We sell low-cost household goods under our own brand and have them made under contract. We want a small round robot vacuum cleaner of the simplest bump-and-go kind, for buyers who won't pay for one that maps rooms.

1. Volume: 100,000 a year.
2. Price: at most US$7 from the factory, packed.
3. Floors: tile, laminate and wood, with joints up to 1 mm proud. It picks up dust, hair and crumbs, and holds 30 g.
4. Size: body at most 250 mm across and 65 mm high, to pass under furniture. Only soft parts may stand out past the body. Mass at most 500 g.
5. It cleans a strip at least 200 mm wide.
6. It travels at 0.15 to 0.3 m/s. When something blocks it, it finds another way by itself.
7. Rating: 3.7 V and 4.4 W, as on our other cordless goods, so that spares carry over. It runs 40 minutes on a charge.
8. Charging: from the Micro USB B lead that we pack with everything. The plug is 6.9 x 1.8 mm and its grip 11 x 8 mm. Full within four hours. It must not drive off while charging, even if it was left switched on.
9. Battery: to IEC 62133-2 and UN 38.3. The owner can change it with a screwdriver, without soldering.
10. Emptying: from above, by hand, without tools and without turning the robot over.
11. Transport: it survives a 0.8 m drop in a thin carton, standing on its wheels.
12. Assembly: by hand, with screwdrivers and small presses, at any contract maker. No lead may fit the wrong socket.

---

## What the brief comes to in newtons and watt-hours

- **Energy:** 4.4 W for 0.66 h is 2.9 Wh, or about 800 mAh at 3.7 V. A cell that has aged to 80% must still give that, so a new one needs 1,000 mAh. The current is 1.2 A for everything that moves.
- **Weight:** I budget 395 g, which is 3.9 N.
- **Travel:** I estimate 0.15 N of drag on a hard floor.
- **Carton drop:** with an assumed 4 mm of give in the thin carton, a fall of 0.8 m stops at 200 g on average, and about 780 N arrives from below. If the carton gives like a spring, the peak is twice that.
- **Price:** US$7 rules out obstacle sensors, a processor and a motor for each job.

## One motor to travel, steer and sweep

| Question | Option | At the brief's limits | Result |
|---|---|---|---|
| Travel and steering | Two wheel motors, bump switches, controller | A second motor and gearbox, switches and a processor to pay for out of US$7, and the brushes still need a drive | Loses on price |
| | One motor and a free-swivelling pair of wheels | 0.5 A plus 0.7 A is 4.4 W | Chosen |
| Brush drive | Gear trains | Must bridge 79 mm to each brush, and a caught brush loads the teeth | Loses |
| | Round belts | Two belts, which slip when a brush jams | Chosen |
| Suction mouth | 200 mm wide | About 1,300 mm²: 2 l/s rises at 1.5 m/s | Too slow for crumbs |
| | 60 mm wide, fed by side brushes | 380 mm²: 5.3 m/s | Chosen |
| Cell | 18650, 2,000 mAh | 4 h at the 500 mA of a plain USB port, then the taper | Misses four hours |
| | 14500, 1,000 mAh | 2.5 h at 400 mA, then the taper | Chosen |

The body is 220 mm across and 59 mm high. The turret stands at the front, 88.5 mm from the centre, and two free wheels of 26.4 mm stand 124 mm behind it. The bin fills the middle, with the fan under its rear end, the cell on one side and the board on the other.

## How the turret finds its way out

A vertical shaft drives the wheel axle through equal mitre gears. The carrier that holds the axle is free to turn about the shaft, so the shaft's torque T also tries to swing the carrier. Only the floor's grip holds its heading.

With tyres of 9 mm radius on a 22 mm track, the harder-worked wheel must hold T/2 x (1/9 + 1/11), or 0.10 N per mN·m. Rolling takes 0.15 N x 9 mm = 1.35 mN·m, so that wheel holds 0.14 N. It carries about 0.55 N (35.6/124 of the weight, shared by two), which grips 0.27 N at a friction of 0.5. When a wall stops the robot, T passes about 2.7 mN·m, the wheel slips and the carrier swings. No wire crosses the swivel.

The mitre gears' outer radius of 5.7 mm leaves 1.95 mm between the turret's cover and the floor. Larger gears would use up the clearance over 1 mm joints.

## Gearing from 10,500 rpm

The 130-size motor lies on its side. Its 10-tooth pinion drives a 32-tooth crown gear, followed by stages of 10:36 and 10:40, all of module 0.5. That is 46.1:1, so the wheels turn at 228 rpm and the robot travels at 0.215 m/s.

- **Torque given:** 0.7 mN·m x 46.1 x 0.7 = 22.6 mN·m.
- **Torque needed:** up to 6 mN·m to scrub the tyres round (1.1 N x 0.5 x 11 mm), and about 4 for the brushes.
- **Blocked motor:** 3.7 x 46.1 x 0.7 = 119 mN·m. At the mitre teeth's mean radius of 4.5 mm that is 26 N, an estimated 47 MPa at the root. A resettable fuse cuts off a motor that stays blocked.

The steel turret shaft is headed in steps of 4, 3 and 2.5 mm. Its mitre and output gears stop on the shoulders of the 4 mm journal. The mitre gear goes on from below. From above, the output gear sits on a 3 mm step and the small pulley's gear on 2.5 mm, so no bore is dragged over another's knurl.

## Sweeping to a narrow mouth

Small pulleys on the turret shaft and on a geared idler turn the brushes in opposite senses. The pulleys at the brushes are twice as large, which gives 114 rpm. Each brush reaches 50.3 mm from an axis 69.6 mm off centre, so the strip is 240 mm wide. The mouth covers the middle that the brushes leave.

The fan's 50 mm impeller has a tip speed of 23.6 m/s at 9,000 rpm, and ½ρu² is about 330 Pa. I estimate 210 Pa at 2 l/s in use. Air rises into the bin, passes a filter, runs back under the bin's lid and goes down into the fan. A foam ring, squeezed from 3 to 2 mm, seals bin to fan.

## Pieces, materials and processes

At 100,000 a year every plastic piece earns a mould. Main walls are 1.6 mm and small housings 1.4 mm, mostly with 0.5 to 1° of draft; most bores that fit steel shafts are straight. The main inside corners of the ABS pieces have about half a wall of radius.

| Pieces | Material | Process | Why |
|---|---|---|---|
| Base, top shell, lid, button, hatch | ABS | Injection moulding | Stiff, with a good surface |
| Gearbox and fan housings | ABS | Injection moulding | Hold their shape round gears and impeller |
| Bin, its lid, filter frame, brush hubs, rear wheels, impeller, transit cap | PP | Injection moulding | Cheap and tough; snaps flex |
| Motor pinion, cluster and drive pulley gears / crown, output and idler pulley gears | Acetal / PA6 | Injection moulding | Unlike plastics run together |
| Mitre gears, carrier, its cover, drive wheels, brush drivers and pulleys | Acetal | Injection moulding | Runs on steel, holds a press fit |
| Tyres | TPE | Injection moulding | Grip |
| Turret shaft, axle, brush shafts, idler pin | Steel C10C | Cold heading, knurled | Steps without turning |
| Filter; foam ring and cell pad | Felt; foam | Die cutting | Flat sheet |
| Board | FR4 | Etched and soldered | One small board |

Motors, cell, switch, connectors, belts, bristle tufts, plain pins and screws are bought.

## Leads that can't be swapped

The drive motor has a two-pole XH plug, the fan a two-pole PH and the cell a three-pole XH. The leads to the board lie in clips on the base, and none goes to the shell. The latching button works one MOSFET that switches both motors. While USB is plugged in, the charger's power-good output holds that MOSFET off.

## Building and opening it

1. Build the gearbox with its turret, and screw it to the base.
2. Fit brush shafts and pulleys, stretch on the belts, then fit fan, rear wheels and board. Plug in from above.
3. Lower the shell and drive seven screws from below. Fit the cell and its hatch.
4. Drop in the bin, clip the lid, and push on brushes and transit cap.

The owner lifts the top lid with a fingernail and takes the bin out. The cell lies behind one screw and a plug.

## Check against the brief

- **Volume:** met; every process suits it.
- **Price:** not costed; pieces, assembly and packing have to be quoted against the US$7 before release. One drive motor, no obstacle sensors and a small cell serve it; the edge sensors and the cell's reserve for ageing count against it.
- **Floors:** clearance met, with 1.95 mm under the turret's cover and 1.2 mm under the drive wheels' flanges; climbing a 1 mm joint isn't shown. From rest the rear wheels need a push of about 1.1 N and the drive tyres grip 0.55 N, so only its speed can carry the robot over. If it sticks in tests, more of the weight must go onto the drive wheels.
- **Pick-up and 30 g:** pick-up is to be tested; 30 g is missed. The bin has about 80 ml, but only 47 ml below the mouth of its chimney, enough for 30 g only if the dust packs to 0.64 g/ml. With hair and crumbs it lies looser, so the cup and chimney must grow, to a size worked out from weighed sweepings. The 6 mm of height that the brief leaves add only 14 ml, so the body may have to get wider too.
- **Size:** met, 220 x 59 mm; only bristles stand out. With the larger cup it must stay within 250 x 65 mm.
- **Mass:** met on paper. The budget is 395 g and a rough sum of the pieces reaches about 430 g, of 500 g allowed.
- **Strip:** met, 240 mm for the 200 asked.
- **Speed:** met, 0.215 m/s, between 0.15 and 0.3.
- **Finding a way out:** to be tested on real floors.
- **Rating:** met, 3.7 V and 4.4 W.
- **40 minutes:** met on paper with a new cell, but not shown with an aged one, where the sum leaves no margin; to be tested with both. 800 mAh at 1.2 A would give just that with a new cell, and nothing spare as it ages. 1,000 mAh gives 50 minutes new, and 40 when aged to 80%. I ask the cell's maker for that 80% after 300 charges; below it, the owner changes the cell.
- **Charging:** lead met, with a recess for the grip of 11.6 x 8.6 mm at its narrowest. About three hours for 1,000 mAh at 400 mA, taper included, to be confirmed. Motors held off: planned in the circuit, whose chips aren't drawn; to be tested.
- **Battery:** change by the owner met. IEC 62133-2 and UN 38.3 are to be tested, by the cell's supplier.
- **Emptying:** met; lid and bin lift out upward by hand.
- **Drop:** missed on paper. Of the 780 N, each rear wheel takes about 280 N, and its pin bears on two 1.6 mm walls of the base. That is 35 MPa, or 70 at the doubled peak, and ABS yields at about 45. The pins' seats must bear on more length. The cap should carry the front of the robot in place of the turret, but stretched tyres may swell by 0.3 mm in radius and touch its floor, so it must be deeper. Then the drop is to be tested.
- **Assembly:** met, provided that the board comes with its components soldered on, the motors with their leads, and the brush hubs already tufted.
- **Plugs:** met. The cell's own plug would also fit the board's cell socket, but that is the same circuit.

One risk I don't accept: nothing senses a stair edge, and the robot could fall on someone below. Edge sensors round the base, on a plug that fits no other socket, must cut both motors through the MOSFET, and the robot then waits to be lifted away. Their number and places have to be worked out from its stopping distance. Whether it stops in time has to be tested, and they add to the price.

Trade-offs that I accept:

- Coarse grit may stay on the floor.
- The turret has no spring and no clutch.
- Both mitre gears are acetal, because one mould makes both; their wear needs a life test.

I have yet to put the edge sensors, the larger cup, the longer pin seats and the deeper cap into the model that follows. All four hold up its release.

design.py (build123d, millimetres) builds the pieces and their assembly, and ends with product, the parts list, where each made piece names the folder of its shop programs. Its other words: bodies: what moves as one, the first standing still; joins: how the copies of a body hold; joints: a tree, each at 0 in the pose drawn; holds_by: the pair that keeps a setting, or hand, or load; loose: taken away before the rest moves; flexible: thin and springy; couples: gears, screws, belts and cables; followers: pushed along until they touch; cables: drawn only; order: each copy with the way it comes from, and how far; show: about six seconds of the product at work; pushed: stays until it is moved on; in_place: wound, tied or threaded where it sits; yearly: how many are made in a year; spec: the ratings, loads, sizes and flows of such a product; turn: leaves its place by turning; drives: what moves each axis; tools: tool points with their payload. Part 1 of 3:

FILE: design.py
"""Pieces and places are given as the robot stands on its wheels: x to the rear, y away from the
battery, heights (_H) above the floor that it sweeps."""
import functools
import math

from build123d import *


# ---- Mouldings in general
WALL = 1.6
THIN = 1.4  # walls of the small housings
DRAFT = 1
LEAST_DRAFT = 0.5
SHUT_OFF = 3.5  # the lean of faces where a mould's halves shut on each other
COVE, THIN_COVE = WALL / 2, THIN / 2  # the radii of inside corners
POST_COVE = WALL / 4  # round the feet of posts, where more would leave sink marks
RUN_OUT = 0.01  # a fillet runs out this far under the face that it blends into
LEAD_IN = 0.3
PRESS = 0.06  # a moulded bore is this much smaller than the knurled steel that is pressed into it
RUN = 0.2  # and this much larger than the steel that runs in it, in grease
SNUG = 0.1  # or this much, where it sets a mesh or keeps the turret upright
FLOOR = 1  # of a blind bore: the stop that a shaft is pressed home against
BEAD = 0.24  # as high as a mould strips off
SHAFT_D = 2  # motor shafts and gear pins
BIG_SCREW, SMALL_SCREW, TURRET_SCREW = 2.6, 2.2, 2  # thread-forming, for plastics
BIG_PILOT, SMALL_PILOT, TURRET_PILOT = 2.1, 1.8, 1.6
CLEAR = 0.3  # clearance holes over the screw
BOSS_D = 5.4

# ---- Body
BODY_R = 110
BELLY_H = 11
DECK_H = BELLY_H + WALL
TOP_H = 59
SHOULDER_R = 10
SKIRT_DRAFT = 1.5
BASE_R = 108
BASE_EDGE = 0.4
RIM_H = 19
FLUTE_ANGLE, FLUTE_W, FLUTE_DEPTH = 102.5, 6.4, 1.2  # a flute down each side marks off the front half
SCORE_ANGLE, SCORE_W, SCORE_DEPTH = 26, 0.8, 0.5  # two scores mark off the rear panel
NOTCH_ANGLE, NOTCH_W = 216.7, 4.6
NOTCH_H = 17
WELLS = [(-88.7, -48), (-88.7, 48), (85, -50), (85, 50), (-4, -102), (23.3, 97.6)]
WELL_D, WELL_H = 7, 20
FIELD_WELL, FIELD_WELL_D = (23.2, 48.4), 5.2
POST_D, POST_H, POST_CORE = 5.2, 33, 21.5  # the shell's posts stand on tubes of the base
FIELD_AT, FIELD_L, FIELD_W, FIELD_R = (29, 7.7), 26.4, 105.6, 2.5
FIELD_LINE, FIELD_DEPTH = 0.8, 0.5
GATE_AT, GATE_D, GATE_DEPTH, SPRUE_D = (11, 0), 6, 0.4, 2.6
GUSSET_ANGLES = [0, 15, 45, 60, 90, 112, 165, 195, 248, 282, 300, 315, 345]
CELL_LANE, DRIVE_LANE, FAN_LANE = -21.5, -28, 56  # x, x and y of the leads on the deck
CLIP_T, CLIP_L, CLIP_H, CLIP_PINCH = 1.2, 4, 18, 0.15

# ---- Suction nozzle
NOZZLE_X, NOZZLE_HALF, NOZZLE_R, NOZZLE_BOW = -3.7, 26, 3.8, 1.8
NOZZLE_H, NOZZLE_LIP = 3, 1
FUNNEL_H, FUNNEL_ANGLE, COLLAR_W = 12, 35, 2  # the slot opens upward and leads the nozzle in
NOZZLE_TIP, TIP_ANGLE = 1.5, 11

# ---- Battery
HATCH_AT, HATCH_L, HATCH_W, HATCH_GAP = (13.5, -58), 79, 22.6, 0.3
EAR_X, EAR_W, EAR_H, EAR_SINK, SCOOP_X = 43.3, 9.4, 14.2, 1.9, 52.5  # x from the hatch's middle
SLIT_X, SLIT_L, SLIT_W = -35.6, 2.2, 16
JOINT_LINE_X = 20.2  # a fine line across the hatch
TONGUE_W, TONGUE_L = 12, 2
BAY_L, BAY_W, BAY_H = 76, 20, 19.5  # for the cell and its plug
WINDOW_L, WINDOW_W = 6, 13  # for the tongue
CELL_D, CELL_L = 14.5, 52  # 14500 with its protection board
TROUGH_X, TROUGH_L, TROUGH_W, TROUGH_H = 8.7, 54.5, 15.2, 27.8
CELL_X, CELL_H = HATCH_AT[0] + TROUGH_X + TROUGH_L / 2 - 0.15 - CELL_L, 20.2
PAD_L, PAD_W, PAD_H = 12, 7, 23.5  # of the same sponge as the fan's seal: it holds cells of 51.5 to 53.5 still
COUPLING_AT, COUPLING_H, COUPLING_TAIL = (-16.5, HATCH_AT[1]), 20.5, 4  # the mouth of the cell's socket, in the bay's roof
LATCH_T, LATCH_W, LATCH_BARB = 1.2, 5, 0.5  # two tapered latches hold it in its seat

# ---- Rear wheels
REAR_X, REAR_Y, REAR_D, REAR_W = 35.6, 83, 26.4, 7
REAR_H = REAR_D / 2
ARCH_L, ARCH_W, ARCH_H, ARCH_R, ARCH_CORNER = 33.6, 13.6, 28.6, 14, 1.2
PIN_D, PIN_L, PIN_SLOT_L, PIN_SLOT_W = 2.5, 20, 21.6, 3.6
PIN_LIP, LIP_H = 0.15, REAR_H - 0.9

# ---- Turret
TURRET_X = -88.5
TURRET_WELL_D, TURRET_COVE = 34.4, 0.6  # the fillet round the well's foot ends within the rim
CAP_D, CAP_H, CAP_SPIGOT, CAP_RIBS, RIB_R, RIB_CRUSH = 37.8, -1.9, 3, 4, 0.55, 0.07
TYRE_D, TYRE_W, WHEEL_D, TREAD_GROOVES, TYRE_STRETCH = 18, 4.4, 14, 20, 0.7
AXLE_H = TYRE_D / 2
TRACK = 22
AXLE_L = 26
SWIVEL_D, GEAR_SEAT_D, END_D = 4, 3, 2.5  # the steps of shaft and axle: no bore passes over another's knurl
AXLE_COLLAR_L = 1.5
THRUST = 0.05  # the bevel gears mesh truly when they bear on the carrier, and the carrier on the gearbox
CARRIER_D, CARRIER_H, CARRIER_L, CARRIER_W, CARRIER_SCREW_X = 30, 18.6, 15.2, 16.8, 10.1
KNOCK_GAP = 0.8  # over the carrier's rim, which uses 0.35 of it when the wheels push
# Mitre gears: 47 MPa at the root with the motor blocked
BEVEL_MODULE, BEVEL_TEETH, BEVEL_R = 0.8, 14, 5.7
BEVEL_NOSE, BEVEL_TOE, BEVEL_HEEL, BEVEL_BACK = 2.6, 3.4, 5.6, 6.8  # from the apex

# ---- Gearbox, 46.1 to 1; x from the turret's axis
MODULE, PRESSURE_ANGLE, SHIFT, BACKLASH = 0.5, 20, 0.3, 0.04  # backlash comes off each tooth
PINION_TEETH, CROWN_TEETH, CLUSTER_TEETH, OUTPUT_TEETH, PULLEY_TEETH = 10, 32, 36, 40, 24
CLUSTER_X = MODULE * (OUTPUT_TEETH + PINION_TEETH) / 2
CROWN_X = CLUSTER_X + MODULE * (CLUSTER_TEETH + PINION_TEETH) / 2
CROWN_IN, CROWN_OUT = 7.8, 8.8
CASE_H, CASE_FLOOR_H, CASE_FOOT_H, CASE_R = 21.5, 23, 23.9, 12.5
OUTPUT_H, CLUSTER_WHEEL_H, CROWN_H, CROWN_DISC_H = 23.7, 26.8, 26.4, 29.6
FACE_W, HUB_D, HUB_WALL, END_PLAY = 2.4, 4.2, 1.2, 0.15
OUTPUT_TOP_H, CLUSTER_TOP_H, CROWN_TOP_H = 29.5, 30, 33.5
MOTOR_H, MOTOR_X = 34.1, CROWN_X + 12.7  # the case parts at the motor's axis
PINION_X, PINION_L = CROWN_X + 6.8, 4
COVER_H, HUMP_H = 39.1, 43.1
GEAR_PIN_H, GEAR_PIN_L = 22.4, 14
CASE_SCREWS = [(x, y) for x in (19, 46) for y in (-15, 15)]
CASE_FEET = [(6, -20), (6, 20), (56, -17)]
CRADLES = (41, 53)
IDLER_ANGLE = 30
IDLER_AT = (MODULE * PULLEY_TEETH * math.cos(math.radians(IDLER_ANGLE)), MODULE * PULLEY_TEETH * math.sin(math.radians(IDLER_ANGLE)))
PULLEY_GEAR_H, PULLEY_GEAR_L = 39.6, 5.9
IDLER_PIN_L, IDLER_HEAD_D, IDLER_HEAD_L = 11, 3.8, 0.9
IDLER_HEAD_H = PULLEY_GEAR_H + PULLEY_GEAR_L + END_PLAY
TURRET_SHAFT_H, TURRET_SHAFT_TOP_H = AXLE_H + BEVEL_NOSE, PULLEY_GEAR_H + PULLEY_GEAR_L - FLOOR
# 130 motor
M130_D, M130_FLATS, M130_L, M130_CAP, M130_TABS, M130_SHAFT, M130_BOSS_D, M130_BOSS_L = 20.1, 15.1, 25, 5, 3, 9, 6.1, 1.6
CASE_END = MOTOR_X + M130_L + 0.1 + WALL

# ---- Side brushes
BRUSH_X, BRUSH_Y = -50.7, 69.6
BRUSH_POSE = {-1: -86, 1: -41}
RECESS_R, RECESS_NECK_R, RECESS_NECK_H, RECESS_H = 21.2, 17, 15, 19
BRUSH_H, BRUSH_L, BRUSH_FACE_D, BRUSH_BACK_D = 5, 11.5, 21.6, 29
TUFTS, TUFT_D, TUFT_L, TUFT_SET, TUFT_DROOP = 4, 2.8, 45.5, 6, 13  # the floor bends the tips up by 1
TUFT_R, TUFT_ROOT = 6, 4.3  # where a tuft's root lies in the hub
TUFT_SPREAD, TUFT_THICK, BRISTLE_D = 10.5, 2.4, 0.5
SQUARE, DRIVER_H, DETENT_H, JOURNAL_D, JOURNAL_H = 6, 9.5, 15.3, 5.9, 23
ARM_W, ARM_SLIT = 3, 1.1  # two arms of 35 N/mm in the hub's socket: it goes on and off at 12 N
BRUSH_SHAFT_D, BRUSH_SHAFT_L, BRUSH_SHAFT_H = 2.5, 37, DRIVER_H + FLOOR
BELT_D, BELT_H, SMALL_PULLEY_D, BIG_PULLEY_D, PULLEY_W = 1.5, 43.6, 9.5, 19, 4.2
TOWER_D, TOWER_H = 9.2, BELT_H - PULLEY_W / 2 - 0.2

# ---- Fan: 2 litres a second at 210 Pa, so that air rises in the nozzle at 5 m/s
FAN_X, FAN_TURN = 60, 30  # the duct is turned toward the middle of the rear
FAN_H, FAN_WALL_H, FAN_TOP_H, INLET_H = 28.2, 39.3, 40.8, 43.2
TONGUE_R, SCROLL_R, OUTLET_R, DUCT_W, DUCT_END_R = 27, 29, 34, 26, 107.2
FAN_EARS = [(29.2, 10.6), (-2.9, 33), (-31.8, -14.8), (3.3, -37.9)]
FAN_EAR_D, SPIGOT_D, SPIGOT_L = 6.6, 4.2, 1.2
INLET_D, SEAT_D, GRILLE_BARS = 24, 33, 6
IMPELLER_D, IMPELLER_EYE_D, IMPELLER_H, BLADES, BLADE_T, BLADE_SWEEP = 50, 27, 30.4, 14, 1.2, 32
SHROUD, BLADE_GAP = [(IMPELLER_D / 2, FAN_WALL_H), (SEAT_D / 2, INLET_H - THIN)], 0.7  # the cover's cone, which the blades follow
FOAM_D, FOAM_T = 30, 3  # very soft closed-cell EPDM sponge: squeezed by a third under the bin, it pushes back with 5 N
VENTS, VENT_PITCH, VENT_W, VENT_L = 9, 4, 2.7, 10.6
# 300 motor
M300_D, M300_L, M300_CAP, M300_TABS, M300_SHAFT, M300_BOSS_D, M300_BOSS_L, M300_SCREW_R = 24.4, 12.3, 2.5, 2.5, 8, 6, 1.2, 8.5
MOTOR_SCREW_L, MOTOR_SCREW_SEAT = 3, 1.5  # the screws enter its can by 1.5

# ---- Dust bin and top lid
BIN_WALL, BIN_GAP = 1.2, 0.4
TRAY_FRONT, TRAY_KNEE, TRAY_REAR, TRAY_HALF, TRAY_TAIL, TRAY_R = -20, 31, 79, 41.5, 18, 9
TRAY_H, TRAY_RIM_H = 45.2, 56
CUP_X, CUP_L, CUP_W, CUP_R, CUP_H, CHIMNEY_H, CHUTE_H = 4, 42, 77, 6.5, 13.8, 35, 24
FILTER_L, FILTER_W, FILTER_T, FRAME_T, FRAME_BAR = 44.6, 79.6, 1, 1.6, 4  # open nonwoven, 3 m/s at 200 Pa
LEG_Y, LEG_T = 38.2, 1.3  # the frame's legs stand over the ledge: upside down, it keeps the lid from shutting
FILTER_H = TRAY_H + BIN_WALL
FRAME_H = FILTER_H + FILTER_T - 0.3  # the frame squeezes the filter's edge
BIN_BEADS, BIN_BEAD_L, BIN_BEAD_DROP = [(8, -TRAY_HALF, -90), (8, TRAY_HALF, 90), (TRAY_REAR, 0, 0)], 16, 1.2  # x, y, facing
PEG_D = 3  # the die cuts no smaller hole
PEGS = [(x, y) for x in (-10, 10) for y in (-19, 4, 28)]
LID_X, LID_R, LID_H = 23, 62, TOP_H - 1.7
HOOK_AT = (7, 57)  # from the lid's middle, on both sides
HOOK_W, HOOK_T, HOOK_H, BARB, POCKET_L, POCKET_W = 8, 1.2, 46.5, 0.7, 13, 3.2
HOOK_SWING = 1  # the pockets lie this far ahead, as the lid swings up about its tongue
LID_TONGUE_W, LID_TONGUE_L, LID_TONGUE_T = 14, 2.3, 1.2  # at the rear, where it holds the bin down on its seal
FINGER_X, FINGER_W, FINGER_REACH = 7, 19, 17.5  # a pocket on each side of the bin, over its cup
GRIP_L, GRIP_W = 14, 1.2  # and a ledge there for the fingertips
TAB_AT, TAB_D = (53, 31), 6  # opens the bin's lid
SHELL_GATE_AT, SHELL_SPRUE_D, SHELL_GATE_HOLE = (-27, 0), 3, 4  # under the lid; the sprue is drilled out
NAIL_X, NAIL_D, NAIL_H = LID_X - LID_R - 3, 18, 55  # a scoop that reaches under the lid's edge

# ---- Board and controls; places from the board's middle
BOARD_AT, BOARD_L, BOARD_W, BOARD_T, BOARD_R = (-6, 79), 50, 30, 1.6, 2
BOARD_H = 41.2  # on four posts of the base
BOARD_TOP_H = BOARD_H + BOARD_T
BOARD_SCREWS, BOARD_HOLE, BOARD_PEGS, PEG_HOLE = [(-21, 11), (21, -11)], 3, [(-20, -3), (19, 11)], 2.2
SWITCH_AT, USB_AT, LAMP_AT = (-9.5, 2.5), (8.5, 2.5), (-1, 12)
DRIVE_SOCKET, CELL_SOCKET, FAN_SOCKET = [(x, -10.5) for x in (-16.5, -6.5, 3)]  # XH of two poles, XH of three and PH: each plug fits only its own
SWITCH_W, SWITCH_L, STEM_TOP, STEM_L, STEM_W, SWITCH_TRAVEL, SWITCH_PITCH, SWITCH_ROWS = 8, 8, 12.5, 3, 2, 2.5, 2.54, 5
BUTTON_D, BUTTON_H, BUTTON_L, GUIDE_H = 16, 53.7, 5.1, 55
USB_L, USB_W, USB_HIGH, USB_GRIP_L, USB_GRIP_W = 7.5, 2.5, 6.5, 11.6, 8.6  # Micro USB B, and room for its plug's grip
USB_PINS = [(-1.3 + 0.65 * k, 0.22 - k % 2) for k in range(5)]
USB_LEGS = [(-3.575, 0), (3.575, 0)]
LAMP_D, LAMP_STAND, LAMP_PITCH = 3, 10.8, 2.54
PH_PITCH, PH_L, PH_W, PH_HIGH, PLUG_OUT = 2, 5.9, 4.5, 6, 2  # JST PH, two poles
XH_PITCH, XH_L, XH_W, XH_HIGH, XH_MATED = 2.5, 9.9, 5.75, 7, 9.8  # JST XH, three poles
XH_PLUG_L, XH_PLUG_W = 8.2, 4.1
DRIVE_POLES, CELL_POLES = 2, 3
WIRE_D, WIRE_BEND = 1.3, 4

CUT = Mode.SUBTRACT
SIDES = (-1, 1)
ON_FLOOR = (Align.CENTER, Align.CENTER, Align.MIN)


def slope(degrees):
    return math.tan(math.radians(degrees))


def polar(r, degrees):
    return r * math.cos(math.radians(degrees)), r * math.sin(math.radians(degrees))


def shifted(origin, *places):
    return [(origin[0] + x, origin[1] + y) for x, y in places]


# ---- Features, each made at the builder's present locations
def revolved(*profile):
    with BuildPart() as feature:
        with BuildSketch(Plane.XZ) as section:
            with BuildLine():
                Polyline(*[corner[:2] for corner in profile], close=True)
            make_face()
            for r, height, radius in [corner for corner in profile if len(corner) == 3]:
                fillet(section.vertices().sort_by_distance((r, height, 0))[0], radius)
        revolve(axis=Axis.Z)
    return feature.part


def blended(feature, start, end, root=0.0, tip=0.0):
    """The feature with a fillet of radius root round its foot at start, and one of radius tip round its end."""
    if not root and not tip:
        return feature
    ground = Plane(origin=(0, 0, start), z_dir=(0, 0, end - start))
    with BuildPart() as form:
        add(feature)
        if tip:
            fillet(form.edges().filter_by_position(Axis.Z, end - 0.001, end + 0.001), tip)
        if root:
            with Locations(ground):
                Cylinder(2 * BODY_R, WALL, align=(Align.CENTER, Align.CENTER, Align.MAX))
            fillet(form.faces().filter_by_position(Axis.Z, start - 0.001, start + 0.001)[0].inner_wires().edges(), root)
            split(bisect_by=ground)
    return form.part


def sunk(start, end, root):
    """Where a feature starts: just under the face that it stands on, if its foot is filleted."""
    return start - math.copysign(RUN_OUT, end - start) if root else start


def turned(*profile, mode=Mode.ADD):
    """A revolve about z through (radius, height) corners; a third number rounds that corner."""
    add(revolved(*profile), mode=mode)


def peg(d, start, end, lean=DRAFT, mode=Mode.ADD, root=0.0, tip=0.0):
    """A round boss or core pin: d across at start, narrowing toward end."""
    start = sunk(start, end, root)
    cone = revolved((0, start), (d / 2, start), (d / 2 - abs(end - start) * slope(lean), end), (0, end))
    add(blended(cone, start, end, root, tip), mode=mode)


def bore(d, start, end, through=False, lead=LEAD_IN):
    """A straight hole from start to end, with a lead-in at its mouth, or at both."""
    step = math.copysign(lead, end - start)
    far = [(d / 2, end - step), (d / 2 + lead, end)] if through else [(d / 2, end)]
    turned((0, start), (d / 2 + lead, start), (d / 2, start + step), *far, (0, end), mode=CUT)


def pilot(d, start, end, lead=LEAD_IN):
    """A drafted blind hole, d across where its screw or pin bites."""
    step, r = math.copysign(lead, end - start), d / 2 + 0.03
    turned((0, start), (r + lead, start), (r, start + step), (r - abs(end - start) * slope(LEAST_DRAFT), end), (0, end), mode=CUT)


def raised(outline, start, end, lean=DRAFT, mode=Mode.ADD, root=0.0, tip=0.0):
    """An extrusion of the outline from start, narrowing toward end."""
    start = sunk(start, end, root)
    pull = Plane(origin=(0, 0, start), z_dir=(0, 0, end - start))
    with BuildPart() as feature:
        extrude(outline.moved(Pos(0, 0, start)), abs(end - start), dir=pull.z_dir)
        if lean:
            draft([face for face in feature.faces() if abs(face.normal_at().Z) < 0.5], pull, lean)
    add(blended(feature.part, start, end, root, tip), mode=mode)


def oblong(length, width, r=0.0):
    with BuildSketch() as outline:
        RectangleRounded(length, width, r) if r else Rectangle(length, width)
    return outline.sketch


def block(length, width, start, end, r=0.0, lean=DRAFT, mode=Mode.ADD, root=0.0, tip=0.0):
    raised(oblong(length, width, r), start, end, lean, mode, root, tip)


def across(profile, width, mode=Mode.ADD):
    """An extrusion along y of a profile of (x, height) corners, to both sides."""
    with BuildPart() as feature:
        with BuildSketch(Plane.XZ):
            with BuildLine():
                Polyline(*profile, close=True)
            make_face()
        extrude(amount=width / 2, both=True)
    add(feature.part, mode=mode)


def bead(height, length, mode=Mode.ADD):
    """A ridge along y with 30 degree flanks, that stands out of the face x = 0 toward -x."""
    foot = 0.1 + (height + 0.1) / slope(30)
    across([(0.1, -foot), (0.1, foot), (-height, 0.1), (-height, -0.1)], length, mode)


def corners_of(room, mouth_h):
    """The edges of a core, all but those round its mouth."""
    return room.edges().filter_by(lambda edge: abs(edge.center().Z - mouth_h) > RUN_OUT)


def both_ways(half):
    return [*half, *[(-x, z) for x, z in reversed(half)]]


# ---- Outlines that several pieces share
def nozzle_outline(grow):
    """Straight at the back, bowed in front, round at the ends."""
    r = NOZZLE_R + grow
    tilt = 2 * math.degrees(math.atan(NOZZLE_BOW / NOZZLE_HALF))
    back, tip, front = shifted((NOZZLE_X, NOZZLE_HALF), polar(r, 0), polar(r, 90), polar(r, 180 - tilt))
    other = lambda p: (p[0], -p[1])
    with BuildSketch() as outline:
        with BuildLine():
            Line(other(back), back)
            ThreePointArc(back, tip, front)
            ThreePointArc(front, (NOZZLE_X - NOZZLE_BOW - r, 0), other(front))
            ThreePointArc(other(front), other(tip), other(back))
        make_face()
    return outline.sketch


def tray_outline(grow):
    with BuildSketch() as outline:
        Polygon((TRAY_FRONT, -TRAY_HALF), (TRAY_KNEE, -TRAY_HALF), (TRAY_REAR, -TRAY_TAIL),
                (TRAY_REAR, TRAY_TAIL), (TRAY_KNEE, TRAY_HALF), (TRAY_FRONT, TRAY_HALF), align=None)
        fillet(outline.vertices(), TRAY_R)
        if grow:
            offset(amount=grow)
    return outline.sketch


def cup_outline(grow):
    return oblong(CUP_L + 2 * grow, CUP_W + 2 * grow, CUP_R + grow).moved(Pos(CUP_X, 0))


def scroll_outline(grow):
    """A volute of three arcs that opens into a straight duct along x."""
    tongue, scroll, outlet = TONGUE_R + grow, SCROLL_R + grow, OUTLET_R + grow
    first = TONGUE_R - SCROLL_R
    second = first - SCROLL_R + OUTLET_R
    side, far = DUCT_W - OUTLET_R + grow, BODY_R - FAN_X + DUCT_W
    nose = (math.sqrt(tongue**2 - side**2), side)
    with BuildSketch() as outline:
        with BuildLine():
            RadiusArc(nose, (tongue, 0), -tongue)
            CenterArc((first, 0), scroll, 0, 180)
            CenterArc((second, 0), outlet, 180, 90)
            Polyline((second, -outlet), (far, -outlet), (far, side), nose)
        make_face()
        fillet(outline.vertices().sort_by_distance((*nose, 0))[0], 2.5 - grow)
    return outline.sketch


def case_outline(grow, start=None, end=CASE_END):
    """The gearbox in plan: round about the turret's shaft, or square from start."""
    r = CASE_R + grow
    with BuildSketch() as outline:
        with BuildLine():
            if start is None:
                CenterArc((0, 0), r, 90, 180)
                Polyline((0, -r), (end + grow, -r), (end + grow, r), (0, r))
            else:
                Polyline((start - grow, -r), (end + grow, -r), (end + grow, r), (start - grow, r), close=True)
        make_face()
    return outline.sketch


def gear_outline(teeth, shift=0.0, phase=0.0):
    """Involute teeth; one points along x when phase is 0."""
    involute = lambda a: math.tan(a) - a
    angle, pitch = math.radians(PRESSURE_ANGLE), MODULE * teeth / 2
    base, root, tip = pitch * math.cos(angle), pitch + MODULE * (shift - 1.25), pitch + MODULE * (shift + 1)
    thick = MODULE * (math.pi / 2 + 2 * shift * math.tan(angle)) - BACKLASH
    half = lambda r: math.degrees(thick / 2 / pitch + involute(angle) - involute(math.acos(min(base / r, 1))))
    start = max(base, root)
    radii = (start, (start + tip) / 2, tip)
    with BuildSketch() as outline:
        with BuildLine():
            for k in range(teeth):
                middle, following = phase + 360 * k / teeth, phase + 360 * (k + 1) / teeth
                for side in SIDES:
                    ThreePointArc(*[polar(r, middle + side * half(r)) for r in radii])
                    if root < base:
                        Line(polar(root, middle + side * half(root)), polar(base, middle + side * half(base)))
                Line(polar(tip, middle - half(tip)), polar(tip, middle + half(tip)))
                Line(polar(root, middle + half(root)), polar(root, following - half(root)))
        make_face()
    return outline.sketch


def belt_groove(pitch_d, flange):
    """Corners of a 60 degree groove, from below; the belt's middle lies at height 0."""
    floor = (pitch_d - BELT_D) / 2
    narrow = BELT_D / 2 * slope(30)
    wide = narrow + (flange - floor) * slope(30)
    return [(flange, -wide), (floor, -narrow), (floor, narrow), (flange, wide)]


@functools.cache
def skin(inset):
    """The body's outer form, or what lies inset inside it."""
    top_r = BODY_R - inset - (TOP_H - inset - BELLY_H) * slope(SKIRT_DRAFT)
    with BuildPart() as form:
        with BuildSketch(Plane.XZ) as profile:
            Polygon((0, BELLY_H), (BODY_R - inset, BELLY_H), (top_r, TOP_H - inset), (0, TOP_H - inset), align=None)
            fillet(profile.vertices().group_by(Axis.Y)[-1].sort_by(Axis.X)[-1], SHOULDER_R - inset)
        revolve(axis=Axis.Z)
    return form.part


def stripes(angle, width, inset):
    """Two upright strips, at + and - angle, of all that lies outside skin(inset) up to the shoulder."""
    flare = (TOP_H - BELLY_H) * slope(LEAST_DRAFT)
    with BuildPart() as strips:
        with Locations(*[Rot(0, 0, side * angle) * Pos(BODY_R, 0) for side in SIDES]):
            block(2 * SHOULDER_R, width + 2 * flare, TOP_H, BELLY_H - 1, lean=LEAST_DRAFT)
        add(skin(inset).moved(Rot(0, 0, 180)), mode=CUT)
    return strips.part


def skirt_notch():
    with BuildPart() as notch:
        with Locations(Rot(0, 0, NOTCH_ANGLE) * Pos(BODY_R, 0)):
            block(8, NOTCH_W, BELLY_H, NOTCH_H, lean=3)
    return notch.part


def bay_window():
    """The opening for the tongue in the battery box's front end, drafted for the steel that shuts there."""
    flare = 2 * (BAY_H + WALL - DECK_H) * slope(SHUT_OFF)
    with BuildPart() as window:
        with Locations((HATCH_AT[0] - HATCH_L / 2 - TONGUE_L - 1 + WINDOW_L / 2, HATCH_AT[1])):
            block(WINDOW_L + flare, WINDOW_W + flare, BAY_H + WALL, DECK_H, lean=SHUT_OFF)
    return window.part


def latch_taper():
    """Trims the latches and the core between them to the same flanks, along which the steel shuts."""
    block(2 * XH_L, LATCH_W, BAY_H, LATCH_H + 3, lean=SHUT_OFF, mode=Mode.INTERSECT)


def coupling_core():
    """The room under the latches' barbs, and the plug's way through the battery box's roof."""
    with BuildPart() as core:
        with Locations(COUPLING_AT):
            block(XH_W + 0.5, LATCH_W + 1, BAY_H, LATCH_H)
            latch_taper()
            block(XH_PLUG_W + 1, XH_PLUG_L + 0.4, BAY_H, COUPLING_H)
    return core.part


def tongue_window():
    """The opening in the lid's recess through which its tongue reaches under the shell's top."""
    with BuildPart() as window:
        with Locations((LID_X + LID_R, 0)):
            block(7.4, LID_TONGUE_W + 1, LID_H - WALL - 0.5, TOP_H - WALL, lean=2)
    return window.part


def arch(grow):
    """The room round a rear wheel."""
    half, top = ARCH_L / 2 + grow, ARCH_H + grow
    with BuildPart() as form:
        with BuildSketch(Plane.XZ) as profile:
            Polygon(*both_ways([(half, BELLY_H), (half - (top - BELLY_H) * slope(2), top)]), align=None)
            fillet(profile.vertices().group_by(Axis.Y)[-1], ARCH_R + grow)
        extrude(amount=ARCH_W, both=True)
        block(2 * ARCH_L, ARCH_W + 2 * grow, BELLY_H, top + 1, mode=Mode.INTERSECT)
        cheeks = form.faces().filter_by(lambda face: abs(face.normal_at().Y) > 0.5)
        fillet(corners_of(cheeks, BELLY_H), ARCH_CORNER + grow)
    return form.part


FAN_PLACE = Pos(FAN_X, 0) * Rot(0, 0, FAN_TURN)
FAN_POSTS = [tuple((FAN_PLACE * Pos(x, y)).position)[:2] for x, y in FAN_EARS]
BRUSHES = [(BRUSH_X, side * BRUSH_Y) for side in SIDES]
REAR_WHEELS = [(REAR_X, side * REAR_Y) for side in SIDES]
TURRET = (TURRET_X, 0)
HOOK_PLACES = [Pos(HOOK_AT[0], side * HOOK_AT[1]) * Rot(0, 0, side * 90) for side in SIDES]
POCKETS = [Pos(LID_X - HOOK_SWING, 0) * place * Pos(0.2 - POCKET_W / 2, 0) for place in HOOK_PLACES]
FINGERS = [(FINGER_X, side * TRAY_HALF) for side in SIDES]
LATCH_H = COUPLING_H + XH_HIGH + COUPLING_TAIL + 0.1
DRIVE_PLUG, LEAD_PLUG, FAN_PLUG = shifted(BOARD_AT, DRIVE_SOCKET, CELL_SOCKET, FAN_SOCKET)
RISER_Y = LEAD_PLUG[1] - 2 * WIRE_BEND  # where the leads climb to the board
CLIP_Y = RISER_Y - WIRE_BEND - CLIP_L
CLIPS = [(CELL_LANE, -24, 0, 3), (CELL_LANE, 24, 0, 3), (LEAD_PLUG[0], CLIP_Y, 0, 3), (DRIVE_LANE, 32, 0, 2), (DRIVE_PLUG[0], CLIP_Y, 0, 2),
         (33, FAN_LANE, 90, 2), (8, FAN_LANE, 90, 2)]  # x, y, heading, wires
BEAD_PLACES = [Pos(x, y, -BIN_BEAD_DROP) * Rot(0, 0, facing) * Pos(-BIN_WALL, 0) for x, y, facing in BIN_BEADS]


# ---- Body
def make_base():
    seat_h, roof_h, rim_rise = WELL_H + WALL, RECESS_H + WALL, (RIM_H - DECK_H) * slope(SKIRT_DRAFT)
    seat_top, foot_h = COUPLING_H + 3, DECK_H - RUN_OUT
    with BuildPart() as base:
        turned((0, BELLY_H), (BASE_R - BASE_EDGE, BELLY_H), (BASE_R, BELLY_H + BASE_EDGE), (BASE_R, DECK_H),
               (BASE_R - rim_rise, RIM_H - 0.5), (BASE_R - rim_rise - 0.4, RIM_H), (BASE_R - WALL + rim_rise, RIM_H),
               (BASE_R - WALL, DECK_H, COVE), (0, DECK_H))
        flutes = [Rot(0, 0, side * FLUTE_ANGLE) for side in SIDES]
        with Locations(*[turn * Pos(BASE_R - 2, 0) for turn in flutes]):
            block(2, FLUTE_W + 4 * WALL, DECK_H, RIM_H, root=COVE)  # the rim steps in round each flute
        with Locations(*[Rot(0, 0, angle) for angle in GUSSET_ANGLES]):
            across([(BASE_R - 8, DECK_H), (BASE_R - 1, DECK_H), (BASE_R - 1, DECK_H + 3), (BASE_R - 3, DECK_H + 3)], 1)
        with Locations(*[Pos(x, y) * Rot(0, 0, math.degrees(math.atan2(y, x))) * Pos((BASE_R - 0.8 - math.hypot(x, y)) / 2, 0) for x, y in WELLS[:2] + WELLS[5:]]):
            block(6, 4, DECK_H, RIM_H - 1)  # ties from three of the wells to the rim

        # what stands on the deck
        with Locations(*WELLS):
            peg(WELL_D + 2 * THIN, DECK_H, seat_h, root=COVE)
        with Locations(FIELD_WELL):
            peg(FIELD_WELL_D + 2 * THIN + 0.4, DECK_H, seat_h, root=COVE)
        with Locations(*WELLS, FIELD_WELL):
            peg(POST_D + 2.8, seat_h, POST_H + 1.2, LEAST_DRAFT)
        with Locations(TURRET):
            peg(TURRET_WELL_D + 2 * WALL, DECK_H, CASE_H, LEAST_DRAFT, root=TURRET_COVE)
        with Locations(*BRUSHES):
            dome = revolved((0, foot_h), (RECESS_R + 0.3, foot_h), (RECESS_NECK_R + WALL, RECESS_NECK_H + 0.7),
                            (RECESS_NECK_R + WALL - 0.4, roof_h, COVE + WALL), (0, roof_h))
            add(blended(dome, foot_h, roof_h, root=COVE))
            peg(TOWER_D, roof_h, TOWER_H, root=COVE)
        with Locations(*REAR_WHEELS):
            add(blended(arch(WALL).split(Plane.XY.offset(foot_h)), foot_h, ARCH_H, root=COVE))
            block(PIN_SLOT_W + 2 * THIN, PIN_SLOT_L + 2 * THIN, DECK_H, REAR_H + PIN_D / 2 + THIN, r=1)
        with Locations(HATCH_AT):
            block(HATCH_L + 2 * WALL, HATCH_W + 2 * WALL + 0.6, DECK_H, DECK_H + WALL, r=1, root=COVE)
            block(BAY_L + 2 * WALL, BAY_W + 2 * WALL, DECK_H + WALL, BAY_H + WALL, r=2, root=COVE)
            with Locations((TROUGH_X, 0)):
                block(TROUGH_L + 2 * WALL, TROUGH_W + 2 * WALL, BAY_H + WALL, TROUGH_H + WALL, r=COVE + WALL, root=COVE, tip=2)
            with Locations(((HATCH_L / 2 + SCOOP_X - 5) / 2, 0)):
                block(SCOOP_X - HATCH_L / 2 + 7, EAR_W + 2 * WALL, DECK_H, EAR_H + WALL, r=6, root=COVE)
            with Locations((EAR_X, 0)):
                peg(BOSS_D, EAR_H, EAR_H + 8.6)
        with Locations(*shifted(TURRET, *CASE_FEET)):
            peg(BOSS_D + 0.6, DECK_H, CASE_H, root=POST_COVE)
        with Locations(*FAN_POSTS):
            peg(BOSS_D + 0.6, DECK_H, FAN_H, LEAST_DRAFT, root=POST_COVE)
            peg(SPIGOT_D, FAN_H, FAN_H + SPIGOT_L, 5)
        with Locations(*shifted(BOARD_AT, *BOARD_SCREWS)):
            peg(BOSS_D + 1, DECK_H, BOARD_H, LEAST_DRAFT, root=POST_COVE)
        with Locations(*shifted(BOARD_AT, *BOARD_PEGS)):
            peg(PEG_HOLE + 1.4, DECK_H, BOARD_H, LEAST_DRAFT, root=POST_COVE)
            peg(PEG_HOLE - 0.2, BOARD_H, BOARD_TOP_H + 0.6, 3)
        with Locations(COUPLING_AT):  # the seat of the cell's socket
            block(XH_W + 2 * LATCH_T + 0.8, XH_L + 2 * LATCH_T + 0.8, BAY_H + WALL, seat_top, r=1, root=THIN_COVE)
            block(XH_W + 0.3, XH_L + 0.3, seat_top, COUPLING_H, mode=CUT)
            block(XH_W + 1, XH_L + 1, seat_top, seat_top - 0.6, lean=35, mode=CUT)
        with BuildPart(mode=Mode.PRIVATE) as latch:
            inner, outer, barb = XH_W / 2, XH_W / 2 + 0.2 + LATCH_T, XH_W / 2 - LATCH_BARB
            across([(inner, COUPLING_H), (outer + 0.1, COUPLING_H), (outer - 0.2, LATCH_H + 2), (inner + 0.4, LATCH_H + 2), (barb, LATCH_H + 0.5),
                    (barb, LATCH_H), (inner, LATCH_H)], LATCH_W + 1)
            latch_taper()
        with Locations(*[Pos(*COUPLING_AT) * Rot(0, 0, turn) for turn in (0, 180)]):
            add(latch.part)
        raised(nozzle_outline(BIN_GAP + COLLAR_W), DECK_H, CUP_H - 0.2)
        with Locations(*[Pos(x, y) * Rot(0, 0, heading) * Pos(side * (wires * WIRE_D - CLIP_PINCH + CLIP_T) / 2, 0) for x, y, heading, wires in CLIPS for side in SIDES]):
            block(CLIP_T, CLIP_L, DECK_H, CLIP_H)

        # what is cored from below
        with Locations(*WELLS):
            peg(WELL_D, BELLY_H, WELL_H, mode=CUT, tip=THIN_COVE)
            peg(BIG_SCREW + 2 * CLEAR, POST_H, WELL_H, LEAST_DRAFT, CUT)
        with Locations(FIELD_WELL):
            peg(FIELD_WELL_D, BELLY_H, WELL_H, mode=CUT)
            peg(SMALL_SCREW + 2 * CLEAR, POST_H, WELL_H, LEAST_DRAFT, CUT)
        with Locations(TURRET):
            peg(TURRET_WELL_D, BELLY_H, CASE_H, LEAST_DRAFT, CUT)
        with Locations(*BRUSHES):
            turned((0, BELLY_H), (RECESS_R, BELLY_H), (RECESS_NECK_R, RECESS_NECK_H), (RECESS_NECK_R - 0.4, RECESS_H, COVE), (0, RECESS_H), mode=CUT)
            peg(JOURNAL_D + RUN, RECESS_H, TOWER_H - 2.5, DRAFT, CUT)
            bore(BRUSH_SHAFT_D + RUN, TOWER_H - 2.5, TOWER_H)
        with Locations(*REAR_WHEELS):
            add(arch(0), mode=CUT)
            seat = (PIN_D + 0.1) / 2
            mouth = [(PIN_SLOT_W / 2, BELLY_H), (PIN_SLOT_W / 2 - 0.1, BELLY_H + 0.4)]
            across(both_ways([*mouth, (seat, LIP_H), (seat, REAR_H + 0.6), (seat - 0.65, REAR_H + PIN_D / 2)]), ARCH_W + 2 * WALL, CUT)
            lip = PIN_D / 2 - PIN_LIP
            with Locations(*[(0, side * (PIN_SLOT_L + ARCH_W + 2 * WALL) / 4) for side in SIDES]):  # lips, with a window over them
                across(both_ways([*mouth, (lip, LIP_H - 0.2), (lip, LIP_H), (seat, LIP_H + 0.5), (seat + 0.1, REAR_H + PIN_D / 2 + THIN)]), (PIN_SLOT_L - ARCH_W) / 2 - WALL, CUT)
        add(coupling_core(), mode=CUT)
        with Locations(HATCH_AT):
            block(BAY_L, BAY_W, DECK_H, BAY_H, r=1, mode=CUT, tip=COVE)
            with Locations((TROUGH_X, 0)):
                block(TROUGH_L, TROUGH_W, BAY_H, TROUGH_H, r=1, mode=CUT, tip=COVE)
            block(HATCH_L + 2 * HATCH_GAP, HATCH_W + 2 * HATCH_GAP, BELLY_H, DECK_H + 0.1, lean=2, mode=CUT)
            half = EAR_W / 2 + HATCH_GAP
            with Locations(((HATCH_L / 2 - 0.3 + SCOOP_X - half) / 2, 0)):
                block(SCOOP_X - half - HATCH_L / 2 + 0.3, 2 * half, BELLY_H, EAR_H, lean=2, mode=CUT)
            with Locations((SCOOP_X - half - 0.1, 0)):
                peg(2 * half - 0.1, BELLY_H, EAR_H, 20, CUT)  # room for a fingernail
            with Locations((EAR_X, 0)):
                pilot(SMALL_PILOT, EAR_H, EAR_H + 7.4)
        raised(nozzle_outline(BIN_GAP), FUNNEL_H, BELLY_H, -LEAST_DRAFT, CUT)
        with BuildPart(mode=Mode.PRIVATE) as line:
            block(FIELD_L, FIELD_W, BELLY_H, BELLY_H + FIELD_DEPTH, FIELD_R, 20)
            block(FIELD_L - 1.5 * FIELD_LINE, FIELD_W - 1.5 * FIELD_LINE, BELLY_H + FIELD_DEPTH, BELLY_H, FIELD_R - 0.75 * FIELD_LINE, 20, CUT)
        with Locations(FIELD_AT):
            add(line.part, mode=CUT)
        with Locations(GATE_AT):
            peg(GATE_D, BELLY_H, BELLY_H + GATE_DEPTH, 60, CUT)
            peg(SPRUE_D + 0.1, BELLY_H + GATE_DEPTH, BELLY_H)  # what is left of the sprue

        # what is cored from above
        add(bay_window(), mode=CUT)
        raised(nozzle_outline(BIN_GAP), FUNNEL_H, CUP_H, -FUNNEL_ANGLE, CUT)
        with Locations(*[turn * Pos(BASE_R - FLUTE_DEPTH - 0.4 + 3, 0) for turn in flutes]):
            block(6, FLUTE_W + 2 * THIN + 1, RIM_H + 1, BELLY_H, mode=CUT)
        with Locations(*WELLS, FIELD_WELL):
            peg(POST_D + 0.7, POST_H + 1.2, POST_H, 12, CUT)  # sockets for the shell's posts
        with Locations(*shifted(TURRET, *CASE_FEET)):
            pilot(BIG_PILOT, CASE_H, DECK_H)
        with Locations(*FAN_POSTS):
            pilot(BIG_PILOT, FAN_H + SPIGOT_L, DECK_H, lead=0.2)
        with Locations(*shifted(BOARD_AT, *BOARD_SCREWS)):
            peg(BIG_SCREW + 2 * CLEAR + 0.2, BOARD_H, FAN_H, LEAST_DRAFT, CUT)
            pilot(BIG_PILOT, FAN_H, DECK_H)
    return base.part


def make_top_shell(drilled=True):
    ceiling_h, recess_h, shelf_h = TOP_H - WALL, LID_H - WALL, TRAY_H - WALL
    well_grow = BIN_GAP + (LID_H - TRAY_RIM_H) * slope(DRAFT)
    usb_h, tab_h = BOARD_TOP_H + USB_HIGH - 0.2, TRAY_RIM_H - 0.5
    with BuildPart(mode=Mode.PRIVATE) as room:
        add(skin(WALL))
        add(stripes(FLUTE_ANGLE, FLUTE_W + 2 * THIN, WALL + FLUTE_DEPTH), mode=CUT)
        with Locations(*WELLS, FIELD_WELL):
            peg(POST_D + 2 * (ceiling_h - POST_H) * slope(LEAST_DRAFT), ceiling_h, POST_H, LEAST_DRAFT, CUT)
        with Locations((LID_X, 0)):
            peg(2 * (LID_R + WALL), ceiling_h, recess_h, 10, CUT, root=COVE)
        raised(tray_outline(well_grow + THIN), recess_h, shelf_h, mode=CUT, root=THIN_COVE, tip=THIN_COVE + THIN)
        raised(cup_outline(BIN_GAP + THIN), shelf_h, CHUTE_H, mode=CUT, root=THIN_COVE)
        with Locations(*FINGERS):
            block(FINGER_W + 2 * THIN, 2 * (FINGER_REACH + THIN), LID_H, shelf_h, FINGER_W / 2 + THIN - 0.5, 2, CUT)
        with Locations(TAB_AT):
            peg(TAB_D + 2 + 2 * WALL, LID_H, tab_h - WALL, 10, CUT)
        with Locations((NAIL_X, 0)):
            peg(NAIL_D + 2 * WALL, ceiling_h, NAIL_H - WALL, 15, CUT, root=COVE)
        with Locations(*POCKETS):
            block(POCKET_W + 2 * THIN, POCKET_L + 2 * THIN, LID_H, HOOK_H + 0.1, r=1, lean=LEAST_DRAFT, mode=CUT)
        with Locations(BOARD_AT):
            with Locations(SWITCH_AT):
                peg(BUTTON_D + 3, ceiling_h, GUIDE_H, mode=CUT, root=THIN_COVE)
            with Locations(USB_AT):
                block(USB_GRIP_L + 2 * THIN + 0.4, USB_GRIP_W + 2 * THIN + 0.4, ceiling_h, usb_h - THIN, r=3, mode=CUT, root=THIN_COVE)
    with BuildPart() as shell:
        add(skin(0))
        add(room.part, mode=CUT)
        add(stripes(FLUTE_ANGLE, FLUTE_W, FLUTE_DEPTH), mode=CUT)
        add(stripes(SCORE_ANGLE, SCORE_W, SCORE_DEPTH), mode=CUT)
        add(skirt_notch(), mode=CUT)
        with Locations(*WELLS):
            pilot(BIG_PILOT, POST_H, POST_H + POST_CORE)
        with Locations(FIELD_WELL):
            pilot(SMALL_PILOT, POST_H, POST_H + POST_CORE - 2.5)
        with Locations((LID_X, 0)):
            peg(2 * LID_R + 0.7, TOP_H, LID_H, 3, CUT)
        with Locations((NAIL_X, 0)):
            peg(NAIL_D, TOP_H, NAIL_H, 15, CUT)
        raised(tray_outline(well_grow), LID_H, TRAY_H, mode=CUT, tip=THIN_COVE)
        raised(cup_outline(BIN_GAP), TRAY_H, CHUTE_H, mode=CUT)
        with Locations((FAN_X, 0)):
            peg(SEAT_D + 3, TRAY_H, shelf_h, mode=CUT)
        with Locations(*FINGERS):
            block(FINGER_W, 2 * FINGER_REACH, LID_H, TRAY_H, FINGER_W / 2 - 0.5, 2, CUT, tip=THIN_COVE)
        with Locations(TAB_AT):
            peg(TAB_D + 2, LID_H, tab_h, 10, CUT)
        add(tongue_window(), mode=CUT)
        if drilled:
            with Locations(SHELL_GATE_AT):
                peg(SHELL_GATE_HOLE, LID_H, LID_H - WALL, 0, CUT)
        with Locations(*POCKETS):
            block(POCKET_W, POCKET_L, LID_H, HOOK_H + 0.1, lean=LEAST_DRAFT, mode=CUT)
        with Locations(BOARD_AT):
            with Locations(SWITCH_AT):
                bore(BUTTON_D + 0.5, TOP_H, GUIDE_H, through=True, lead=0.5)
            with Locations(LAMP_AT):
                bore(LAMP_D + 0.3, ceiling_h, TOP_H, lead=0.5)
            with Locations(USB_AT):
                block(USB_GRIP_L + 0.4, USB_GRIP_W + 0.4, TOP_H, usb_h, r=1.8, mode=CUT)
                block(USB_L + 0.7, USB_W + 0.7, usb_h - THIN, usb_h, r=0.5, mode=CUT)
                block(USB_L + 2.1, USB_W + 2.1, usb_h - THIN, usb_h - THIN + 0.9, r=1.2, lean=40, mode=CUT)  # leads the socket in
        with Locations(*[Pos(BODY_R + 1, (k - (VENTS - 1) / 2) * VENT_PITCH, (FAN_H + FAN_TOP_H) / 2) * Rot(0, 90, 0) for k in range(VENTS)]):
            block(VENT_L + 0.1, VENT_W + 0.1, 0, -6, r=0.9, mode=CUT)  # exhaust
    return shell.part

def make_top_lid():
    drop = HOOK_H - LID_H
    with BuildPart() as lid:
        turned((0, 0), (LID_R, 0), (LID_R, WALL - 0.4), (LID_R - 0.4, WALL), (0, WALL))
        with BuildPart(mode=Mode.PRIVATE) as hook:
            across([(-HOOK_T - 0.2, 0), (0, 0), (0, drop + 0.15), (BARB, drop + 0.15 - BARB), (BARB, drop - 0.9),
                    (-0.4, drop - 2.8), (0.1 - HOOK_T, drop - 2.8)], HOOK_W + 1)  # the 45 degree ramps let go at 7 N under the lid's front
            block(8, HOOK_W, 0, drop - 3, mode=Mode.INTERSECT)
        with Locations(*HOOK_PLACES):
            add(hook.part)
        with BuildPart(mode=Mode.PRIVATE) as tongue:
            tip = LID_R + LID_TONGUE_L
            turned((LID_R - 3.2, 0), (tip, 0), (tip - LID_TONGUE_T * slope(DRAFT), -LID_TONGUE_T), (LID_R - 1, -LID_TONGUE_T))
            with Locations((LID_R, 0)):
                block(LID_TONGUE_W, LID_TONGUE_W, 0, -LID_TONGUE_T, lean=2, mode=Mode.INTERSECT)
        add(tongue.part)
    return lid.part


def make_button():
    r, top, under = BUTTON_D / 2, BOARD_TOP_H + STEM_TOP - BUTTON_H, BUTTON_L - WALL
    with BuildPart() as button:
        turned((0, under), (r - 1.3, under), (r - 1.2, 0), (r + 1, 0), (r + 1, 1), (r + 0.04, 1), (r, BUTTON_L - 0.4), (r - 0.4, BUTTON_L), (0, BUTTON_L))
        block(STEM_L + 2, STEM_W + 2, under, 0, r=0.6)
        block(STEM_L - 0.04, STEM_W - 0.04, 0, top, lean=0, mode=CUT)
    return button.part


def make_battery_hatch():
    front, ear_h = -HATCH_L / 2, EAR_H - BELLY_H
    with BuildPart() as hatch:
        block(HATCH_L, HATCH_W, WALL, 0, r=0.6)
        with BuildSketch(mode=Mode.PRIVATE) as ear:
            with BuildLine():
                Polyline((EAR_X, EAR_W / 2), (-front, EAR_W / 2), (-front, -EAR_W / 2), (EAR_X, -EAR_W / 2))
                CenterArc((EAR_X, 0), EAR_W / 2, -90, 180)
            make_face()
        raised(ear.sketch, WALL, ear_h, 2)
        with Locations((EAR_X, 0)):
            peg(EAR_W, WALL, 0)
            with Locations((-(EAR_X + front + 1) / 2, 0)):
                block(EAR_X + front + 1, EAR_W, WALL, 0)
            peg(5.2, 0, EAR_SINK, 3, CUT)
            peg(SMALL_SCREW + CLEAR, EAR_SINK, ear_h, 0, CUT)
        across([(front + 2.4, WALL), (front + 2.3, WALL + 1.4), (front - TONGUE_L, WALL + 1.4), (front - TONGUE_L, WALL + 0.6),
                (front - 0.8, WALL + 0.1), (front, WALL + 0.1), (front, WALL)], TONGUE_W)
        with Locations((SLIT_X, 0)):
            block(SLIT_L, SLIT_W, 0, WALL, mode=CUT)
        with Locations((SLIT_X + SLIT_L / 2 + 0.9, 0)):
            block(1, SLIT_W - 1, 0, 0.3, lean=20, mode=CUT)
        with Locations((JOINT_LINE_X, 0)):
            block(0.5, HATCH_W - 1, 0, 0.15, lean=30, mode=CUT)
    return hatch.part


def make_turret_cap():
    r, high, grip = CAP_D / 2, BELLY_H - CAP_H, TURRET_WELL_D / 2 - 0.25
    top = high + CAP_SPIGOT
    with BuildPart() as cap:
        turned((0, 0), (r - 0.2, 0), (r, high), (grip, high), (grip - 0.02, top - 0.6), (grip - 0.15, top), (grip - 0.9, top),
               (grip - 1.05, WALL), (0, WALL))
        with PolarLocations(TURRET_WELL_D / 2 + RIB_CRUSH - RIB_R, CAP_RIBS, start_angle=45):  # crush ribs stick in the turret's well
            turned((0, high), (RIB_R, high), (RIB_R - 0.02, top - 1), (0.1, top - 0.2), (0, top - 0.2))
        fillet(cap.edges().group_by(Axis.Z)[0], 0.6)
    return cap.part


def make_rear_wheel():
    r, half, hub = REAR_D / 2, REAR_W / 2, ARCH_W / 2 - 0.6
    with BuildPart() as wheel:
        turned((0, -hub), (2.8, -hub), (3, -half), (r - 0.4, -half), (r - 0.1, 0.3 - half), (r, 0), (r - 0.1, half - 0.3), (r - 0.4, half),
               (r - WALL, half), (r - WALL - 0.1, WALL - half), (3, WALL - half), (2.8, hub), (0, hub))  # hollow on its outer side
        bore(PIN_D + RUN, -hub, hub, through=True)
    return wheel.part


# ---- Side brushes
TUFT_PLACES = [Rot(0, 0, 360 * k / TUFTS) * Pos(TUFT_R, 0, TUFT_ROOT) * Rot(0, 90 + TUFT_DROOP, 0) for k in range(TUFTS)]
DETENTS = [Rot(0, 0, turn) * Pos(SQUARE / 2, 0, DETENT_H) for turn in (0, 180)]  # the hub's beads click into the driver's grooves


def make_brush_hub(drilled=True):
    face, back = BRUSH_FACE_D / 2, BRUSH_BACK_D / 2
    flare, rib_top = (back - face) / BRUSH_L, TUFT_ROOT + 2.3
    with BuildPart(mode=Mode.PRIVATE) as room:
        turned((0, THIN), (face - THIN + THIN * flare, THIN), (back - THIN, BRUSH_L), (0, BRUSH_L))
        block(SQUARE + 2 * THIN, SQUARE + 2 * THIN, THIN, BRUSH_L, r=1, mode=CUT)
        with Locations(Rot(0, 0, 0), Rot(0, 0, 90)):
            block(BRUSH_BACK_D, TUFT_D + 1.5, THIN, rib_top, mode=CUT)  # ribs that take the tufts
    with BuildPart() as hub:
        turned((0, 0), (face, 0), (back, BRUSH_L), (0, BRUSH_L))
        fillet(hub.edges().group_by(Axis.Z)[0], 0.6)
        add(room.part, mode=CUT)
        block(SQUARE + SNUG, SQUARE + SNUG, BRUSH_L, THIN, r=0.6, lean=LEAST_DRAFT, mode=CUT)
        block(SQUARE + 0.7, SQUARE + 0.7, BRUSH_L, BRUSH_L - 0.6, r=1, lean=35, mode=CUT)
        with Locations(*[Pos(0, 0, -BRUSH_H) * place for place in DETENTS]):
            bead(BEAD - 0.04, ARM_W + ARM_SLIT)
        with Locations(*[(0, side * (ARM_W + ARM_SLIT) / 2) for side in SIDES]):
            block(SQUARE + 4 * THIN, ARM_SLIT, BRUSH_L, rib_top, lean=LEAST_DRAFT, mode=CUT)  # slits free an arm behind each bead
        if drilled:
            with Locations(*TUFT_PLACES):
                turned((0, -TUFT_D / 2 / slope(59)), (TUFT_D / 2, 0), (TUFT_D / 2, 9), (0, 9), mode=CUT)
    return hub.part


def make_bristle_tuft():
    rings = [(0, 0)] + [polar(0.5, 60 * k + 10) for k in range(6)] + [polar(1, 30 * k + 7) for k in range(12)]
    packed = TUFT_D / 2 - BRISTLE_D / 2 - 0.04
    with BuildPart() as tuft:
        Cylinder(TUFT_D / 2 + 0.06, TUFT_SET, align=ON_FLOOR)
        roots = [Vector(packed * x, packed * y, TUFT_SET - 0.5) for x, y in rings]
        tips = [Vector(TUFT_THICK / 2 * x, TUFT_SPREAD / 2 * y, TUFT_L) for x, y in rings]
        with Locations(*[Plane(root, z_dir=tip - root).location for root, tip in zip(roots, tips)]):
            Cylinder(BRISTLE_D / 2, TUFT_L - TUFT_SET + 0.5, align=ON_FLOOR)
    return tuft.part


def make_brush_driver():
    square_top, flange_top, top = BRUSH_H + BRUSH_L - DRIVER_H, RECESS_H - 0.2 - DRIVER_H, JOURNAL_H - DRIVER_H
    with BuildPart() as driver:
        block(SQUARE, SQUARE, square_top, 0, r=0.6, lean=LEAST_DRAFT)
        chamfer(driver.faces().sort_by(Axis.Z)[0].edges(), LEAD_IN)
        with Locations(*[Pos(0, 0, -DRIVER_H) * place for place in DETENTS]):
            bead(BEAD, SQUARE + 1, CUT)
        peg(SQUARE + 3, square_top, flange_top)
        peg(JOURNAL_D, flange_top, top)
        bore(BRUSH_SHAFT_D - PRESS, top, FLOOR)
    return driver.part


def make_brush_pulley():
    flange, half = BIG_PULLEY_D / 2 + 1, PULLEY_W / 2
    inner, shaft_end = (BIG_PULLEY_D - BELT_D) / 2 - 1.2, BRUSH_SHAFT_H + BRUSH_SHAFT_L - BELT_H
    with BuildPart() as pulley:
        turned((0, -half), (flange, -half), *belt_groove(BIG_PULLEY_D, flange), (flange, half), (inner, half), (inner - 0.1, 1.2 - half), (0, 1.2 - half))
        peg(BRUSH_SHAFT_D + 3.2, -half, shaft_end + FLOOR)
        with Locations(Rot(0, 0, 0), Rot(0, 0, 90)):
            block(2 * inner + 0.6, 1, 1.2 - half, half - 0.3)  # spokes
        bore(BRUSH_SHAFT_D - PRESS, -half, shaft_end)
    return pulley.part


def steel_rod(d, length):
    with BuildPart() as rod:
        Cylinder(d / 2, length, align=ON_FLOOR)
        chamfer(rod.edges().filter_by(GeomType.CIRCLE), d / 10)
    return rod.part


def make_brush_shaft():  # knurled at both ends; its length sets the brush's end play
    return steel_rod(BRUSH_SHAFT_D, BRUSH_SHAFT_L)


def round_belt(span):
    small, big = SMALL_PULLEY_D / 2, BIG_PULLEY_D / 2
    lean = math.asin((small - big) / span)
    first, second = (small * math.sin(lean), small * math.cos(lean)), (span + big * math.sin(lean), big * math.cos(lean))
    with BuildPart() as belt:
        with BuildLine() as middle:
            Line(first, second)
            ThreePointArc(second, (span + big, 0), (second[0], -second[1]))
            Line((second[0], -second[1]), (first[0], -first[1]))
            ThreePointArc((first[0], -first[1]), (-small, 0), first)
        with BuildSketch(Plane(origin=(*first, 0), z_dir=(math.cos(lean), -math.sin(lean), 0))):
            Circle(BELT_D / 2)
        sweep(path=middle.wire())
    return belt.part


IDLER = shifted(TURRET, IDLER_AT)[0]


def make_long_belt():
    return round_belt(math.dist(TURRET, BRUSHES[0]))


def make_short_belt():
    return round_belt(math.dist(IDLER, BRUSHES[1]))


# ---- Gearbox
def motor_bed():
    """The room of the 130 motor, with its boss and its terminals."""
    with BuildPart() as bed:
        with BuildSketch(Plane.YZ.offset(CRADLES[0] - 2)):
            with Locations((0, MOTOR_H)):
                Circle(M130_D / 2 + 0.05)
                Rectangle(M130_D + 1, M130_FLATS + 0.05, mode=Mode.INTERSECT)
        extrude(amount=CRADLES[1] - CRADLES[0] + 4)
        with Locations((MOTOR_X, 0, MOTOR_H)):
            Cylinder(M130_BOSS_D / 2 + 0.1, 2 * WALL + 1, rotation=(0, 90, 0))
        with BuildSketch(Plane.YZ.offset(CASE_END - 3)):
            with Locations((0, MOTOR_H)):
                SlotOverall(M130_D - 3, M130_BOSS_D + 0.6)
        extrude(amount=4)
    return bed.part
